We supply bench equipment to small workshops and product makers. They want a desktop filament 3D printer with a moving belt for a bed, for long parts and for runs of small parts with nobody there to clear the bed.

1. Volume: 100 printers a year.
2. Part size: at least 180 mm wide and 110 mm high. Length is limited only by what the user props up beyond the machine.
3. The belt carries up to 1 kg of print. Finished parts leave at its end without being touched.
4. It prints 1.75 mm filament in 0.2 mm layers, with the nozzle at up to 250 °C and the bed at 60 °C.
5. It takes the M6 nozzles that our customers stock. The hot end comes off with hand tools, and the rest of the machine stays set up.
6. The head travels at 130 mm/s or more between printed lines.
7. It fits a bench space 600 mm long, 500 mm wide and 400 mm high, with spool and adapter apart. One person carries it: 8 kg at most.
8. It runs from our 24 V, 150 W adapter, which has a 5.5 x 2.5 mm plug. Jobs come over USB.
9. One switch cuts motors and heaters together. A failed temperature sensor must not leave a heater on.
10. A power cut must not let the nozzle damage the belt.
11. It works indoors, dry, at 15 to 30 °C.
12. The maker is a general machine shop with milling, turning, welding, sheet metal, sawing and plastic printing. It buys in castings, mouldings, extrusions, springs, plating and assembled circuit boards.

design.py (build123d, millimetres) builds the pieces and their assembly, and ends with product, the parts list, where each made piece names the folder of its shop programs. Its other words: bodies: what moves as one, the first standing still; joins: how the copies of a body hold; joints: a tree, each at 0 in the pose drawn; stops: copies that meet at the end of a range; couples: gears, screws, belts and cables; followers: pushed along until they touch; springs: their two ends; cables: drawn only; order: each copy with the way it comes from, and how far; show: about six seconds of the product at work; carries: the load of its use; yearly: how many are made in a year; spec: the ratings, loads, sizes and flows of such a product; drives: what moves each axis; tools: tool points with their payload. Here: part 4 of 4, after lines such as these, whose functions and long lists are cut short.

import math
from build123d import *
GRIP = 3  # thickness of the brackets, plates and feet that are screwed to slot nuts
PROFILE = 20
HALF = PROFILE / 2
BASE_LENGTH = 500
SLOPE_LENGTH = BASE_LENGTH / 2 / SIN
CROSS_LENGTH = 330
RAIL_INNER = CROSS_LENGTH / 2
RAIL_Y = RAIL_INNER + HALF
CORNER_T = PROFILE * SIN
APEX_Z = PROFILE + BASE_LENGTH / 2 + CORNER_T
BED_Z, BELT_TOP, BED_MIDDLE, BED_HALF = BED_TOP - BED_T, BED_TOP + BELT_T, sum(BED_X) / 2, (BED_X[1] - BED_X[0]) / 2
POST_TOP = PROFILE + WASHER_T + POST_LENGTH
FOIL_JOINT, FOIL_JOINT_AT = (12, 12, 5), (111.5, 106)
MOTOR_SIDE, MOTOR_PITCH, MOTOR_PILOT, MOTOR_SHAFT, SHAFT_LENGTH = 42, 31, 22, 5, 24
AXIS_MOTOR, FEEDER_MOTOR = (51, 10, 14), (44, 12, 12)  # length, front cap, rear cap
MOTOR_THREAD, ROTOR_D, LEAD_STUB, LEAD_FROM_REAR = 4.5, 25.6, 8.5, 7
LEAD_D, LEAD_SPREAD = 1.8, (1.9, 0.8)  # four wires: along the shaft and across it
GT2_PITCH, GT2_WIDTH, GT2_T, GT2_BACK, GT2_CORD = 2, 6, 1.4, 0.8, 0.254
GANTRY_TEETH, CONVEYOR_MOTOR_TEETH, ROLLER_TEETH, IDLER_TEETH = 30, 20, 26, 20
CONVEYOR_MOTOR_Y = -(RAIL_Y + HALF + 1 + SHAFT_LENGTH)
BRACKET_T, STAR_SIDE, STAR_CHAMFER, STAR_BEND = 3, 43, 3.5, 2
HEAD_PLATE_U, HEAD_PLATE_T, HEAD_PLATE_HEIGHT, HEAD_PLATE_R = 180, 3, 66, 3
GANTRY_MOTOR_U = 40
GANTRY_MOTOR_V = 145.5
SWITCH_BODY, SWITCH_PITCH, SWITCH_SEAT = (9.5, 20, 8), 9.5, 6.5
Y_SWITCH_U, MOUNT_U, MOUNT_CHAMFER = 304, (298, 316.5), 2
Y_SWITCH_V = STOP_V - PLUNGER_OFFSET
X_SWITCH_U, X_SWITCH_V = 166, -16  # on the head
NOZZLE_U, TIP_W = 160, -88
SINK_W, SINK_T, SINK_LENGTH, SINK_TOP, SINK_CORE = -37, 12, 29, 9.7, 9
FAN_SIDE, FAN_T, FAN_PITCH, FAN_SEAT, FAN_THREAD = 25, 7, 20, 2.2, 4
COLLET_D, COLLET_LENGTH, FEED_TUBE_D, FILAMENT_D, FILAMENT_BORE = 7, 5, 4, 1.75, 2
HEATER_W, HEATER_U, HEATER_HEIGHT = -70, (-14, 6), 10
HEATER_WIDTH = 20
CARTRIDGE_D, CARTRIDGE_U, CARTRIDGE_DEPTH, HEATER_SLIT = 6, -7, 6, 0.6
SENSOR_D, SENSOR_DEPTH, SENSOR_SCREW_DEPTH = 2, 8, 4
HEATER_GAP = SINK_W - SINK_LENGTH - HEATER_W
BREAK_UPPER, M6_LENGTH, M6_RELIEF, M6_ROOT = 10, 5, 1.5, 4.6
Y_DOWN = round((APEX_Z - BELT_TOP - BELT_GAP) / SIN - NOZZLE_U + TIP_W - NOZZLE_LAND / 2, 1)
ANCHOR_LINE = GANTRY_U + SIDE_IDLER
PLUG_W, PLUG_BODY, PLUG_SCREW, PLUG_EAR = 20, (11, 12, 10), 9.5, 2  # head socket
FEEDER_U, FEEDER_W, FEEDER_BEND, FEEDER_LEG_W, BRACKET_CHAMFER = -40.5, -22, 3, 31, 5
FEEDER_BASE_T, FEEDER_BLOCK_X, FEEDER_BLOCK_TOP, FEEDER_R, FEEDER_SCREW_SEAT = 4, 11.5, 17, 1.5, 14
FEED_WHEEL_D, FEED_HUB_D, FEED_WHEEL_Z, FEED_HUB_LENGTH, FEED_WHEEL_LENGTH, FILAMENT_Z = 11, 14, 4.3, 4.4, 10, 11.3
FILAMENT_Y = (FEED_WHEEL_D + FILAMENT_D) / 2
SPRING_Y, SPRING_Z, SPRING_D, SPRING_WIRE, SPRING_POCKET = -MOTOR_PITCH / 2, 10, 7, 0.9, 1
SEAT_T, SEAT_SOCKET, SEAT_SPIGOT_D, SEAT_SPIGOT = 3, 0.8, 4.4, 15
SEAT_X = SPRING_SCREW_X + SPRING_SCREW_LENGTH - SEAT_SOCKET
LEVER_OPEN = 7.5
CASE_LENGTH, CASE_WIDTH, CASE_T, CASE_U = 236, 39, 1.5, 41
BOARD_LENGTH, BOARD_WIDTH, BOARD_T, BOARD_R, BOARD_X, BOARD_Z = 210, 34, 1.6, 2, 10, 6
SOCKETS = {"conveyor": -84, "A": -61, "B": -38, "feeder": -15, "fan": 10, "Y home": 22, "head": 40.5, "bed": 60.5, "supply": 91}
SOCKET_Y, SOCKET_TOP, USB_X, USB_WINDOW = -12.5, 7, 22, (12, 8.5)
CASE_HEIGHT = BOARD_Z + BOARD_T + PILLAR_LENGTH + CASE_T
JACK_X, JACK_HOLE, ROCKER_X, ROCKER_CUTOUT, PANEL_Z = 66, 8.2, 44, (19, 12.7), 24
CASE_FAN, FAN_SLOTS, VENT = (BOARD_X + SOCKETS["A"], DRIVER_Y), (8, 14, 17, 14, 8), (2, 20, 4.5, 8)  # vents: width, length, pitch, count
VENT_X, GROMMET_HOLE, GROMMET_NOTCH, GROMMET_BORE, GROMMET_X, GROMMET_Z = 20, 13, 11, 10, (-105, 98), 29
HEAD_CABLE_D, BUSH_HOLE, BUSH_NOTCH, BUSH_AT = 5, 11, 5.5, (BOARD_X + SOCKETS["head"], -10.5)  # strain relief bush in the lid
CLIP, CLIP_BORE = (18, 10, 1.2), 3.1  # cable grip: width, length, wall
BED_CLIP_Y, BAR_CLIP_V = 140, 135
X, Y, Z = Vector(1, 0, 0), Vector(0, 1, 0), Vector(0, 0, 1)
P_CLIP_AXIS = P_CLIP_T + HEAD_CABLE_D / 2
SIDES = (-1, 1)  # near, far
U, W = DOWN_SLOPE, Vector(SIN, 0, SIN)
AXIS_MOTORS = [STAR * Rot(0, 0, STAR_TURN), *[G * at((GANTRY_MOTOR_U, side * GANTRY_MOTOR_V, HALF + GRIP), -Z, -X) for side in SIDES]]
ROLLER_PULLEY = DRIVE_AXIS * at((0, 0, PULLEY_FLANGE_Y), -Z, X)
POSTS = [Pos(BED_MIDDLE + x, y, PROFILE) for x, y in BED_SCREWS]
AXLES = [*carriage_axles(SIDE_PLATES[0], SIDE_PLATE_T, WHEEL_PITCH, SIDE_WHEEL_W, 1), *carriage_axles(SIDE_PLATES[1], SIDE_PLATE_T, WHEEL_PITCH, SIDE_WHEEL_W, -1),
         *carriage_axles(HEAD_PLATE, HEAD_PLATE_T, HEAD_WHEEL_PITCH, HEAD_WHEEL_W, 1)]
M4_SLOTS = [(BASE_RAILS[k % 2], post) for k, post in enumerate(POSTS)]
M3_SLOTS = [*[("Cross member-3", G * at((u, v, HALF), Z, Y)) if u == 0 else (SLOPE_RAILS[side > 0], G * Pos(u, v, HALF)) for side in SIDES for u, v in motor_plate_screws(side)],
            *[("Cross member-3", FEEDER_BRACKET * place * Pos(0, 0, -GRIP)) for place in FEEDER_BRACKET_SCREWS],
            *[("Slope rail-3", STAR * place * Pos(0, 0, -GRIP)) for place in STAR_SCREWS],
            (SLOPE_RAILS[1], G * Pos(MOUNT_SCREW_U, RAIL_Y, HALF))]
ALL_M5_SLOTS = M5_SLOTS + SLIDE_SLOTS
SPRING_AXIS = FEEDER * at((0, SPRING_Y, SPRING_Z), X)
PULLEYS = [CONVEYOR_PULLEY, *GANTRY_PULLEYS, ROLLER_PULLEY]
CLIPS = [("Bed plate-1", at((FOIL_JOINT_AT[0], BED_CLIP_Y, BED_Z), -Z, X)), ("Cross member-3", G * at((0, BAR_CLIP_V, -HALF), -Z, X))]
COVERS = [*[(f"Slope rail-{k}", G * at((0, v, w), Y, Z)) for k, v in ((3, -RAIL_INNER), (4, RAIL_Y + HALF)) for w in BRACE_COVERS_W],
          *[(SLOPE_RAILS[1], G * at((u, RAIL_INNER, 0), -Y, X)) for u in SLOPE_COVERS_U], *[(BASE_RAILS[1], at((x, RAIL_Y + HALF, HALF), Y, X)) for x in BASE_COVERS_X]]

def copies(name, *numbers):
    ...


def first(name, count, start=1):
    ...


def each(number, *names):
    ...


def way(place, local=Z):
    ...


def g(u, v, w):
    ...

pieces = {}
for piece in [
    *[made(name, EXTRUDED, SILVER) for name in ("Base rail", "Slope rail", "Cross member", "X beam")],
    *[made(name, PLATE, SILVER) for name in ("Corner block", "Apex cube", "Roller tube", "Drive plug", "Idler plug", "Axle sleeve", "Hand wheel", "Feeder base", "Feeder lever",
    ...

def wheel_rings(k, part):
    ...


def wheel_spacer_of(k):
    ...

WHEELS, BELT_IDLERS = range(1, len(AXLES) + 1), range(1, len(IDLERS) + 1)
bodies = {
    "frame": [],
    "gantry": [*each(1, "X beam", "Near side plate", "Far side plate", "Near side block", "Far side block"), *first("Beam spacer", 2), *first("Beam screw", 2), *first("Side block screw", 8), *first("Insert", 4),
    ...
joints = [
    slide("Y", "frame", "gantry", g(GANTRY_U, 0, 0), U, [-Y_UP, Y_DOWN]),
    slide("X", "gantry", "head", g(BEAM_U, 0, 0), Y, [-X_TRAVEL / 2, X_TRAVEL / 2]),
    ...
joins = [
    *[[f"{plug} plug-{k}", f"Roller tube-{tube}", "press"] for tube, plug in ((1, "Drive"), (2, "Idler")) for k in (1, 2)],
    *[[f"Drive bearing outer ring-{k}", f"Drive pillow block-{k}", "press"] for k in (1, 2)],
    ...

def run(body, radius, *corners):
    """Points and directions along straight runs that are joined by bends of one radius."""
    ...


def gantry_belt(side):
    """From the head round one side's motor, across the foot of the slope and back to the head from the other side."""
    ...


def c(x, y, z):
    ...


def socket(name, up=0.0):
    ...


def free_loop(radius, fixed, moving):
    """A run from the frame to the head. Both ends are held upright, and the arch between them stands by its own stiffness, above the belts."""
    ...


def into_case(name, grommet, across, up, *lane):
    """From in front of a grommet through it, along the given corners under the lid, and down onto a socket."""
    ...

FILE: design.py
def up_brace(face, out, enter, leave):
    """Into the slot in a brace's face at v = face, up it, and out again; out is the way that this face looks."""
    return [g(0, face + out * off, w) for off, w in ((2, enter), (-SLOT_RUN, enter + 25), (-SLOT_RUN, leave - 25), (2, leave))]


def off_motor(side):
    """Where a gantry motor's lead turns inboard."""
    return g(GANTRY_MOTOR_U - LEAD_TURN, side * (GANTRY_MOTOR_V - LEAD_SPREAD[1] - LEAD_D / 2), HALF + GRIP + AXIS_MOTOR[0] - LEAD_FROM_REAR)


def cable(d, through, finish="black rubber"):
    return {"d": d, "finish": finish, "through": through}


def hot_end_lead(d, start, side, reach, lane, w, finish="black rubber"):
    """From the hot end up between the belts to the head socket; lane is its u and v beside the anchor, clear of the side idlers."""
    u, v, low = start
    return cable(d, run("head", 3 * d, g(*start), g(u, side * reach, low), g(u, side * reach, max(low + 12, -45)), g(lane[0], side * lane[1], -14), g(lane[0], side * lane[1], 8),
                        g(HEAD_PLATE_U - 7.5, side * lane[1], w), g(HEAD_PLATE_U - 7.5, side * PLUG_BODY[1] / 2, w)), finish)


LEAD_EXIT = MOTOR_SIDE / 2 + LEAD_STUB
LEAD_TURN = LEAD_EXIT - 1.5
FEEDER_LEAD_W = FEEDER_W + BRACKET_T + FEEDER_MOTOR[0] - LEAD_FROM_REAR
CONVEYOR_LEAD = (AXIS_MOTORS[0] * Pos(LEAD_TURN, 0, LEAD_FROM_REAR + LEAD_SPREAD[0] + LEAD_D / 2 - AXIS_MOTOR[0])).position
PAST_CORNER, FRONT_RUN_U, SLOT_RUN, FAR_FACE = -BASE_LENGTH / 2 - CORNER_T - 2, HALF + 2, 3.7, RAIL_Y + HALF
BED_LEAD_Z, BAR_CLIP_W = BED_Z - CLIP[2] - CLIP_BORE / 2, -HALF - CLIP[2] - CLIP_BORE / 2
TUBE_END, TUBE_W, TUBE_U = FEEDER_U + MOTOR_SIDE / 2 - COLLET_LENGTH, FEEDER_W - FILAMENT_Z, CASE_U - CASE_WIDTH / 2 - P_CLIP_AXIS
HEAD_CABLE_U, SWITCH_LEAD_U = HEAD_PLATE_U - P_CLIP_AXIS, Y_SWITCH_U + 5

# Supply: a 24 V 6.25 A adapter -> jack -> rocker switch -> 8 A fuse F1 -> MOSFET Q4, which blocks a reversed supply; the switch cuts motors and heaters together.
# +24 V, 5.6 A: four DRV8825 drivers (1.2 A rms a phase, 1.2 A from the rail in all, with their own current limit), fans and converter 0.2 A,
# cartridge 1.7 A behind F2 (2.5 A), bed foil 2.5 A behind F3 (3.15 A); both fans lie behind F4 (0.5 A).
# +5 V, 0.5 A: R-78E converter, for the controller and the inputs.
# Conveyor, A, B and feeder motors: drivers A1 to A4, sockets J1 to J4, 4 x 0.25 mm2 each. Case fan: J5. Y home switch: J6, 2 x 0.14 mm2.
# Cartridge, hot end thermistor, sink fan and X home switch: J7, through the head cable, 2 x 0.34 + 6 x 0.14 mm2 of drag-chain grade, and the head socket.
# The cartridge's current passes Q1, which regulates, and Q3, a cut-out on an output of its own: a runaway or a lost sensor opens both.
# Bed foil (MOSFET Q2 and a thermal fuse) and its thermistor: J8, 2 x AWG 22 (the largest that XH contacts take) + 2 x 0.14 mm2.
cables = [
    *[gantry_belt(side) for side in SIDES],
    # PTFE feed tube, 4 x 2, and head cable: each arch is long enough for the far corner of the head's travel
    cable(FEED_TUBE_D, free_loop(30, [g(TUBE_END, -FILAMENT_Y, TUBE_W), g(TUBE_U, -FILAMENT_Y, TUBE_W), g(TUBE_U, -FILAMENT_Y, 82), g(65, -95, 86)],
                                 [g(135, -90, 76), g(NOZZLE_U, 0, 58), g(NOZZLE_U, 0, HEATER_W + HEATER_GAP + BREAK_UPPER)]), "white plastic"),
    cable(HEAD_CABLE_D, free_loop(25, [socket("head"), socket("head", 3), c(*BUSH_AT, CASE_HEIGHT - 10), c(*BUSH_AT, CASE_HEIGHT + 30), g(90, 130, 86)],
                                  [g(160, 115, 78), g(HEAD_CABLE_U, 0, 62), g(HEAD_CABLE_U, 0, PLUG_W + PLUG_BODY[0] / 2)])),
    cable(3, run("frame", 9, CONVEYOR_LEAD, CONVEYOR_LEAD + Y * 8, (PAST_CORNER, CONVEYOR_MOTOR_Y - 10, 26), (PAST_CORNER, 8 - RAIL_INNER, 24), *up_brace(-RAIL_INNER, 1, -325, -55),
                 g(FRONT_RUN_U, GROMMET_X[0] + 2, -22), *into_case("conveyor", 0, 2, -1.5, (0, -2, 27.5)))),
    cable(3, run("frame", 9, off_motor(-1), *into_case("A", 0, -2, 1.5, (0, -1, 30.5), (-76, -14, 31), (-66, SOCKET_Y - 0.5, 28)))),
    cable(3, run("frame", 9, off_motor(1), *into_case("B", 1, 1.8, 1.8, (0, -1, 30.8), (80, -1, 34), (20, -1, 34), (-8, SOCKET_Y - 2, 33)))),
    cable(3, run("frame", 9, g(FEEDER_U, LEAD_EXIT, FEEDER_LEAD_W), g(FEEDER_U, 55, FEEDER_LEAD_W), g(-8, GROMMET_X[1] - 1.8, HALF + GRIP + GROMMET_Z + 1.8),
                 *into_case("feeder", 1, -1.8, 1.8, (0, 2.5, 30.8), (30, 2.5, 30), (10, SOCKET_Y + 2, 28))[1:])),
    cable(2, run("frame", 6, g(SWITCH_LEAD_U, Y_SWITCH_V - SWITCH_BODY[1] / 2, 17), g(SWITCH_LEAD_U, 140.5, 17), g(SWITCH_LEAD_U, 140.5, -0.5), g(SWITCH_LEAD_U, RAIL_INNER + SLOT_RUN, -0.5),
                 g(40, RAIL_INNER + SLOT_RUN, -0.5), g(FRONT_RUN_U, 156, 0), g(FRONT_RUN_U, GROMMET_X[1] + 1.8, 0), *into_case("Y home", 1, 1.8, -1.8, (0, -6.5, 27.2), (80, -6.5, 31.5), (62, -3.8, 30), (42, -3.8, 29)))),
    cable(3, run("frame", 9, (FOIL_JOINT_AT[0], FOIL_JOINT_AT[1] + FOIL_JOINT[1] / 2, BED_LEAD_Z), (FOIL_JOINT_AT[0], 152, BED_LEAD_Z), (106, 168, BED_LEAD_Z), (106, FAR_FACE + 2, BED_LEAD_Z),
                 (106, FAR_FACE + 2, HALF), (90, FAR_FACE + 2, HALF), (68, FAR_FACE - SLOT_RUN, HALF), (-208, FAR_FACE - SLOT_RUN, HALF), (-230, FAR_FACE + 2, HALF), (HALF - APEX_Z, FAR_FACE + 2, HALF),
                 *up_brace(FAR_FACE, 1, -325, -55), g(14, FAR_FACE + 4, -30), g(14, RAIL_INNER - 2, -22), g(0, BAR_CLIP_V + 14, BAR_CLIP_W), g(0, BAR_CLIP_V - 18, BAR_CLIP_W),
                 g(FRONT_RUN_U + 2, GROMMET_X[1] - 1.8, BAR_CLIP_W - 2), *into_case("bed", 1, -1.8, -1.8, (0, -2, 27.2)))),
    hot_end_lead(2.4, (NOZZLE_U + CARTRIDGE_U, HEATER_WIDTH / 2, HEATER_W - CARTRIDGE_DEPTH), 1, 17.5, (ANCHOR_LINE, 15.4), PLUG_W, "white glass fibre"),
    hot_end_lead(1.2, (NOZZLE_U, -HEATER_WIDTH / 2, HEATER_W - SENSOR_DEPTH), -1, 17, (ANCHOR_LINE, 17), PLUG_W, "white glass fibre"),
    hot_end_lead(1.6, (NOZZLE_U - SINK_T / 2 - FAN_T / 2, FAN_SIDE / 2, SINK_W - FAN_SIDE / 2), 1, 18, (ANCHOR_LINE - 3, 15), PLUG_W + 4),
    cable(1.2, run("head", 3.6, g(X_SWITCH_U - 0.5, X_SWITCH_V + SWITCH_BODY[0], 16.5), g(X_SWITCH_U - 0.5, -2.5, 16.5), g(HEAD_PLATE_U - PLUG_BODY[2], -2.5, 16.5))),
    *[cable(1, run("frame", 3, c(CASE_FAN[0] + FAN_SIDE / 2, 6 - pole, 36.5), c(BOARD_X + SOCKETS["fan"] + pole, 6 - pole, 36.5), c(BOARD_X + SOCKETS["fan"] + pole, SOCKET_Y, 36.5), socket("fan") + Y * pole), finish)
      for pole, finish in ((-1.25, "red rubber"), (1.25, "black rubber"))],
    cable(1.8, run("frame", 5.4, c(JACK_X - 2.5, 6.5, PANEL_Z), c(JACK_X - 2.5, -3.5, PANEL_Z), c(ROCKER_X + 3.5, -3.5, PANEL_Z), c(ROCKER_X + 3.5, 2.5, PANEL_Z)), "red rubber"),
    cable(1.8, run("frame", 5.4, c(ROCKER_X - 3.5, 2.5, PANEL_Z), c(ROCKER_X - 3.5, -6.5, PANEL_Z), c(60, -6.5, 20), c(84, -9, 20), socket("supply", 8.5) - Y * 2, socket("supply") - Y * 2), "red rubber"),
    cable(1.8, run("frame", 5.4, c(JACK_X + 2.5, 6.5, PANEL_Z), c(JACK_X + 2.5, -3, PANEL_Z), c(96, -6, 23.5), socket("supply", 10) + Y * 2, socket("supply") + Y * 2)),
]
PULLEY_TURN = 360 / (GANTRY_TEETH * GT2_PITCH)  # degrees a millimetre of belt

# Order of assembly

def put(what, source=None, travel=40, **more):
    step = {"put": [what] if isinstance(what, str) else what, **more}
    return step if source is None else {**step, "from": source, "travel": travel}


def group(name, *steps):
    return {"group": name, "steps": list(steps)}


def loaded(profile, along, length):
    """A profile, and its slot nuts slid in from the end."""
    nuts = [f"Slot nut M{d}-{k}" for d, slots in ((5, ALL_M5_SLOTS), (4, M4_SLOTS), (3, M3_SLOTS)) for k, (host, _) in enumerate(slots, 1) if host == profile]
    return [put(profile), put(nuts, along, length)] if nuts else [put(profile)]


def wheel_steps(k):
    out = way(AXLES[k - 1])
    inner, outer = wheel_rings(k, "inner"), wheel_rings(k, "outer")
    return [group(f"wheel {k}", put(f"V wheel-{k}"), put([inner[0], outer[0]], -out, 12), put(f"Wheel shim-{k}", out, 12), put([inner[1], outer[1]], out, 12)),
            put(f"Wheel screw-{k}", -out), put(wheel_spacer_of(k), out), *([put(f"Setting shim-{k}", out)] if k <= 8 else []), put(f"@wheel {k}", out), put(f"Wheel nut-{k}", out, 15)]


def idler_unit(k):
    return each(k, "Belt idler", "Belt idler race")


def carriage_steps(k, name):
    out = SIDES[k - 1] * Y
    return [group(f"{name} side block", put(f"{name} side block-1"), put(first("Insert", 2, 2 * k - 1), out, 10), put(idler_unit(2 * k - 1), -U), put(f"Short idler spacer-{k}", -U),
                  put(idler_unit(2 * k), -U), put(f"Idler nut-{k}", W, 15), put(f"Idler screw-{k}", -W, 60)),
            group(f"{name} carriage", put(f"{name} side plate-1"), put(f"Beam spacer-{k}", -out), put(first("Side block screw", 2, 4 * k - 1), out),
                  *[step for wheel in WHEELS[4 * k - 4:4 * k] for step in wheel_steps(wheel)], put(f"@{name} side block", -out), put(first("Side block screw", 2, 4 * k - 3), out)),
            put(f"@{name} carriage", out), put(f"Beam screw-{k}", out, 50)]


def idler_block_steps(k, name):
    out, axles = SIDES[k - 1] * Y, (2 * k - 1, 2 * k)
    return [group(f"{name} idler block", put(f"{name} idler block-1"), put(first("Insert", 2, 2 * k + 5), out, 10), put(f"Stop nut-{k}", path=[out * 14, -W * 30]), put(f"Stop screw-{k}", U, 50),
                  *[step for n in axles[::-1] for step in (put(idler_unit(n + 4), -U), put(f"Long idler spacer-{n}", -U), put(f"Idler nut-{n + 2}", -W, 15), put(f"Idler screw-{n + 2}", W, 50))]),
            put(f"@{name} idler block", W, 60), put(first("Slot screw M5", 2, 2 * k + 15), W), put(first("Block set screw", 2, 2 * k - 1), out, 20)]


def motor_steps(k, name, mount, pulley):
    shaft = way(AXIS_MOTORS[k - 1])
    return group(name, put(mount), put(each(k, "Axis motor", "Axis motor rotor"), -shaft), put(first("Motor screw", 4, 4 * k - 3), shaft, 50), put(pulley, shaft),
                 put(f"Set screw-{k}", way(PULLEYS[k - 1], X), 8), put(f"Set screw-{k + 6}", way(PULLEYS[k - 1], Y), 8))


def slope_steps(k):
    """A slope or brace with its slot nuts and its corner block."""
    down = U if k <= 2 else -W
    return group(f"slope {k}", *loaded(f"Slope rail-{k}", -down, SLOPE_LENGTH), put(f"Corner block-{k}", down), put(f"End screw-{k}", down))


# Set screws in pulleys, plugs and wheels, the motors', beam and pinch screws and the axle nuts go in with thread lock.
# Once the heat break is tight in the sink, the heater block is turned square, its cartridge up the slope, and locked by the nozzle.
order = [
    *loaded("Base rail-1", X, BASE_LENGTH),
    *[step for k in (1, 2) for step in (group(f"cross member {k}", *loaded(f"Cross member-{k}", Y, CROSS_LENGTH)), put(f"@cross member {k}", Y))],
    group("far base rail", *loaded("Base rail-2", X, BASE_LENGTH)), put("@far base rail", Y),
    put(first("Corner bracket", 4), Z), put(copies("Slot screw M5", 1, 3), Y, 20), put(copies("Slot screw M5", 2, 4), -Y, 20), put(first("Slot screw M5", 4, 5), -X, 20),

    group("drive roller", put("Roller tube-1"), put("Roller lagging-1", Y, 230), put("Drive plug-1", -Y), put("Drive plug-2", Y), put("Drive shaft-1", -Y, 330), put(first("Plug set screw", 2), Z, 15)),
    group("idler roller", put("Roller tube-2"), put("Roller lagging-2", Y, 230), put("Idler plug-1", -Y), put("Idler plug-2", Y), put(each(1, "Idler bearing inner ring", "Idler bearing outer ring"), -Y, 15),
          put("Idler axle-1", Y, 330), put(each(2, "Idler bearing inner ring", "Idler bearing outer ring"), Y, 90), put("Axle sleeve-1", -Y, 90), put("Axle sleeve-2", Y, 90)),
    *[group(f"drive pillow {k}", put(f"Drive pillow block-{k}"), put(f"Pull nut-{k}", -side * Y, 15), put(each(k, "Drive bearing inner ring", "Drive bearing outer ring"), -side * Y, 15)) for k, side in zip((1, 2), SIDES)],
    *[group(f"idler pillow {k}", put(f"Idler pillow block-{k}"), put(f"Pull nut-{k + 2}", -side * Y, 15)) for k, side in zip((1, 2), SIDES)],
    group("drive end", put("@drive roller"), put("@drive pillow 1", -Y, 80), put("@drive pillow 2", Y)),
    group("idler end", put("@idler roller"), put("@idler pillow 1", -Y, 60), put("@idler pillow 2", Y, 60), put("Axle nut-1", -Y, 15), put("Axle nut-2", Y, 15)),
    group("bed", put("Bed plate-1"), put("Bed heater-1", -Z, 10)),
    put(first("Post washer", 4), Z, 15), put(first("Bed post", 4), Z, 15), put(first("Bed spring", 4), Z, 15),
    put(["@drive end", "@idler end", "@bed"], Z, 60),
    put("Conveyor belt-1", in_place="wound"),  # endless: it is slipped over rollers and bed from the side, and the four are lowered together
    put(first("Bed screw", 4), Z, 25), put(first("Pull washer", 2), -X, 10), put(first("Drive pull screw", 2), -X, 55), put(first("Pull washer", 2, 3), X, 10), put(first("Idler pull screw", 2), X, 75),
    put(first("Slot screw M5", 8, 9), Z), put("Slide plate-1", -X), put(first("Slide screw", 2), -X, 15),

    *[step for k in (1, 2) for step in (slope_steps(k), put(f"@slope {k}", X), put(f"Base end screw-{k}", X))],
    group("hot end", put("Heater block-1"), put("Heat break-1", W, 15), put("Nozzle-1", -W, 15), put("Heater cartridge-1", Y, 30),
          put("Cartridge screw-1", W, 15), put("Thermistor-1", -Y, 10), put("Thermistor washer-1", -Y, 10), put("Thermistor screw-1", -Y, 10)),
    group("cold end", put("Heat sink-1"), put("@hot end", -W, 20), put("Fan-1", -U, 15), put(first("Sink fan screw", 2), -U, 15)),
    group("mount", put("Hot end mount-1"), put("Tube collet-1", W, 10), put("@cold end", -W, 15), put(first("Sink screw", 2), W, 30)),
    group("anchor", put("Belt anchor-1"), put(first("Insert", 2, 5), U, 10), put("Belt keeper-1", W, 10), put("Belt keeper-2", -W, 10), put(first("Keeper screw", 2), W, 30), put(first("Keeper nut", 2), -W, 10),
          put(each(1, "Home switch", "Home switch plunger"), W, 20), put(first("Switch screw", 2), W, 20)),
    group("head", put("Head plate-1"), put(first("Clinch nut", 2), U, 10), *[step for k in WHEELS[8:] for step in wheel_steps(k)], put("Head socket-1", -U), put(first("Socket screw", 2), -U, 15),
          put("@anchor", -U), put(first("Head screw", 2), U, 15), put("P-clip-1", -U, 15), put("Head clip screw-1", -U, 15)),
    group("gantry", put("X beam-1"), put("@head", Y, 180), *carriage_steps(1, "Near"), *carriage_steps(2, "Far")),
    put("@gantry", -U, 230),
    group("apex bar", *loaded("Cross member-3", Y, CROSS_LENGTH), put("Apex cube-1", -Y), put("End screw-6", -Y), put("Apex cube-2", Y), put("End screw-8", Y)),
    put("@apex bar", -U), put(copies("End screw", 5, 9), -U),
    *[step for k, screw_number in ((3, 7), (4, 10)) for step in (slope_steps(k), put(f"@slope {k}", SIDES[k - 3] * Y), put(f"Base end screw-{k}", -X), put(f"End screw-{screw_number}", W))],

    put("@mount", -U), put(first("Mount screw", 2), -U, 30),
    *idler_block_steps(1, "Near"), *idler_block_steps(2, "Far"),
    put("Switch mount-1", W), put("Slot screw M3-13", W), put(each(2, "Home switch", "Home switch plunger"), W), put(first("Switch screw", 2, 3), W),
    motor_steps(2, "motor A", "Near motor plate-1", "Gantry pulley-1"), motor_steps(3, "motor B", "Far motor plate-1", "Gantry pulley-2"),
    put(["@motor A", "@motor B"], W), put(first("Slot screw M3", 8), W, 15),
    motor_steps(1, "conveyor motor", "Conveyor motor bracket-1", "Conveyor motor pulley-1"), put("@conveyor motor", -Y, 60), put(first("Slot screw M3", 2, 11), -U, 15),
    put("Roller pulley-1", -Y), put("Conveyor drive belt GT2-1", in_place="wound"),  # endless: it is slipped over the pulleys before the bracket is tightened

    put("Hand wheel-1", -Y), put(copies("Set screw", 4, 5), Z, 20), put("Set screw-10", way(ROLLER_PULLEY, Y), 8),

    put("Feeder bracket-1", -U), put(first("Slot screw M3", 2, 9), -U, 15), put(each(1, "Feeder motor", "Feeder motor rotor"), W),
    group("feeder base", put("Feeder base-1"), put("Tube collet-2", U, 10)), put("@feeder base", -W), put([*first("Feeder block screw", 2), "Feeder base screw-1"], -W),
    put("Feeder wheel-1", -W), put("Set screw-6", Y, 10), put("Feeder spring-1", -U), put("Spring seat-1", -U),
    group("lever", put("Feeder lever-1"), put(each(1, "Pinch bearing inner ring", "Pinch bearing outer ring"), -W, 10), put("Pinch screw-1", -W, 15), put("Pivot bush-1", -W, 15)),
    put("@lever", -W), put("Pivot screw-1", -W), put("Tension screw-1", -U), put("Filament-1", -U, 50),

    group("lid", put("Controller lid-1"), put("Fan-2", -W), put(first("Case fan screw", 4), W, 20), put(first("Case fan nut", 4), -W, 10), put("Cable bush-1", W, 15)),
    group("board", put("Controller board-1"), put(first("Stepper driver", 4), W, 20)),
    group("controller", put("Controller tray-1"), put(first("Board standoff", 6), -W, 10), put(first("Clinch nut", 2, 3), W), put("@board", W), put([*first("Lid pillar", 4), *first("Case screw", 2)], W),
          put(["Power switch-1", "Supply jack-1", "P-clip-2", *first("Grommet", 2)], -U, 25), put("Jack nut-1", U, 14), put("Tube clip screw-1", -U, 15), put("Tube clip nut-1", path=[U * 5.2, W * 20]),
          put(first("Cable tie", 2), in_place="tied"), put("@lid", W), put(first("Case screw", 4, 3), W, 15)),
    put("@controller", W, 60), put(first("Tray screw", 2), -W, 20),
    *[put(f"{name}-{k}", way(place), 15) for name, places in (("Cable grip", CLIPS), ("Slot cover", COVERS)) for k, (_, place) in enumerate(places, 1)],
]

product = {
    "name": "Conveyor-belt 3D printer",
    "yearly": 100,
    "pieces": pieces,
    "bodies": bodies,
    "joins": joins,
    "joints": joints,
    "stops": [*[{"joint": "Y", "at": Y_DOWN, "between": [f"{name} side plate-1", f"Stop screw-{k}"]} for k, name in ((1, "Near"), (2, "Far"))],
              {"joint": "lever", "at": 0, "between": ["Pinch bearing outer ring-1", "Filament-1"]}, {"joint": "lever", "at": LEVER_OPEN, "between": ["Spring seat-1", "Feeder base-1"]}],
    "couples": [
        {"follows": "conveyor rotor", "drive": "conveyor", "between": ["Conveyor motor pulley-1", "Roller pulley-1"], "belt": "Conveyor drive belt GT2-1"},
        {"follows": "idler roller", "drive": "conveyor", "between": ["Roller lagging-2", "Roller lagging-1"], "belt": "Conveyor belt-1"},
        *[{"follows": f"wheel {k}", "drive": "Y" if k <= 8 else "X", "between": [f"V wheel-{k}", ("Slope rail-1", "Slope rail-2", "X beam-1")[(k - 1) // 4]], "friction": True} for k in WHEELS],
        # CoreXY: belt A runs X + Y and belt B runs X - Y; each rotor is listed with one of its two axes
        {"follows": "rotor A", "drive": "Y", "ratio": PULLEY_TURN, "cable": True},
        {"follows": "rotor B", "drive": "X", "ratio": PULLEY_TURN, "cable": True},
    ],
    "cables": cables,
    "followers": [{"joint": "X plunger", "between": ["Home switch plunger-1", "Near side block-1"], "toward": -1}, {"joint": "Y plunger", "between": ["Home switch plunger-2", "Far side plate-1"], "toward": -1}],
    "springs": [{"copy": "Feeder spring-1", "from": ["lever", (SPRING_AXIS * Pos(0, 0, SEAT_X + SEAT_T)).position], "to": ["frame", (SPRING_AXIS * Pos(0, 0, FEEDER_BLOCK_X + SPRING_POCKET)).position]},
                *[{"copy": f"Bed spring-{k}", "from": ["frame", post.position + Z * (POST_TOP - PROFILE)], "to": ["frame", post.position + Z * (BED_Z - PROFILE)]} for k, post in enumerate(POSTS, 1)]],
    "drives": [  # at 1.2 A an axis motor holds 0.4 N m and runs with 0.3
        {"joint": "Y", "by": ["Axis motor-2", "Axis motor rotor-2"], "rated": 30, "peak": 42, "speed": 150, "with": "X"},
        {"joint": "X", "by": ["Axis motor-3", "Axis motor rotor-3"], "rated": 30, "peak": 42, "speed": 150, "with": "Y"},
        {"joint": "conveyor", "by": ["Axis motor-1", "Axis motor rotor-1"], "rated": 0.39, "peak": 0.52, "speed": 37},
        {"joint": "feeder", "by": ["Feeder motor-1", "Feeder motor rotor-1"], "rated": 0.28, "peak": 0.42, "speed": 470},
    ],
    "tools": [{"on": "Nozzle-1", "at": g(NOZZLE_U, 0, TIP_W), "payload_kg": 0}],  # the print lies on the belt
    "carries": [{"on": ["Bed plate-1"], "newtons": 10}],  # a print of 1 kg
    "order": order,
    "show": [{"move": {"Y": Y_DOWN, "X": -80}, "seconds": 1}, {"move": {"X": 80, "feeder": -360}, "seconds": 1.2}, {"move": {"Y": -40, "feeder": -720}, "seconds": 1},
             {"move": {"X": -80, "feeder": -1080}, "seconds": 1.2}, {"move": {"conveyor": -60}, "seconds": 1.6}],
    "spec": {"size": [533, None, 345], "grams": 6000, "volts": 24, "watts": 150, "hot": {"Heater cartridge-1": 250, "Bed heater-1": 60}},
}
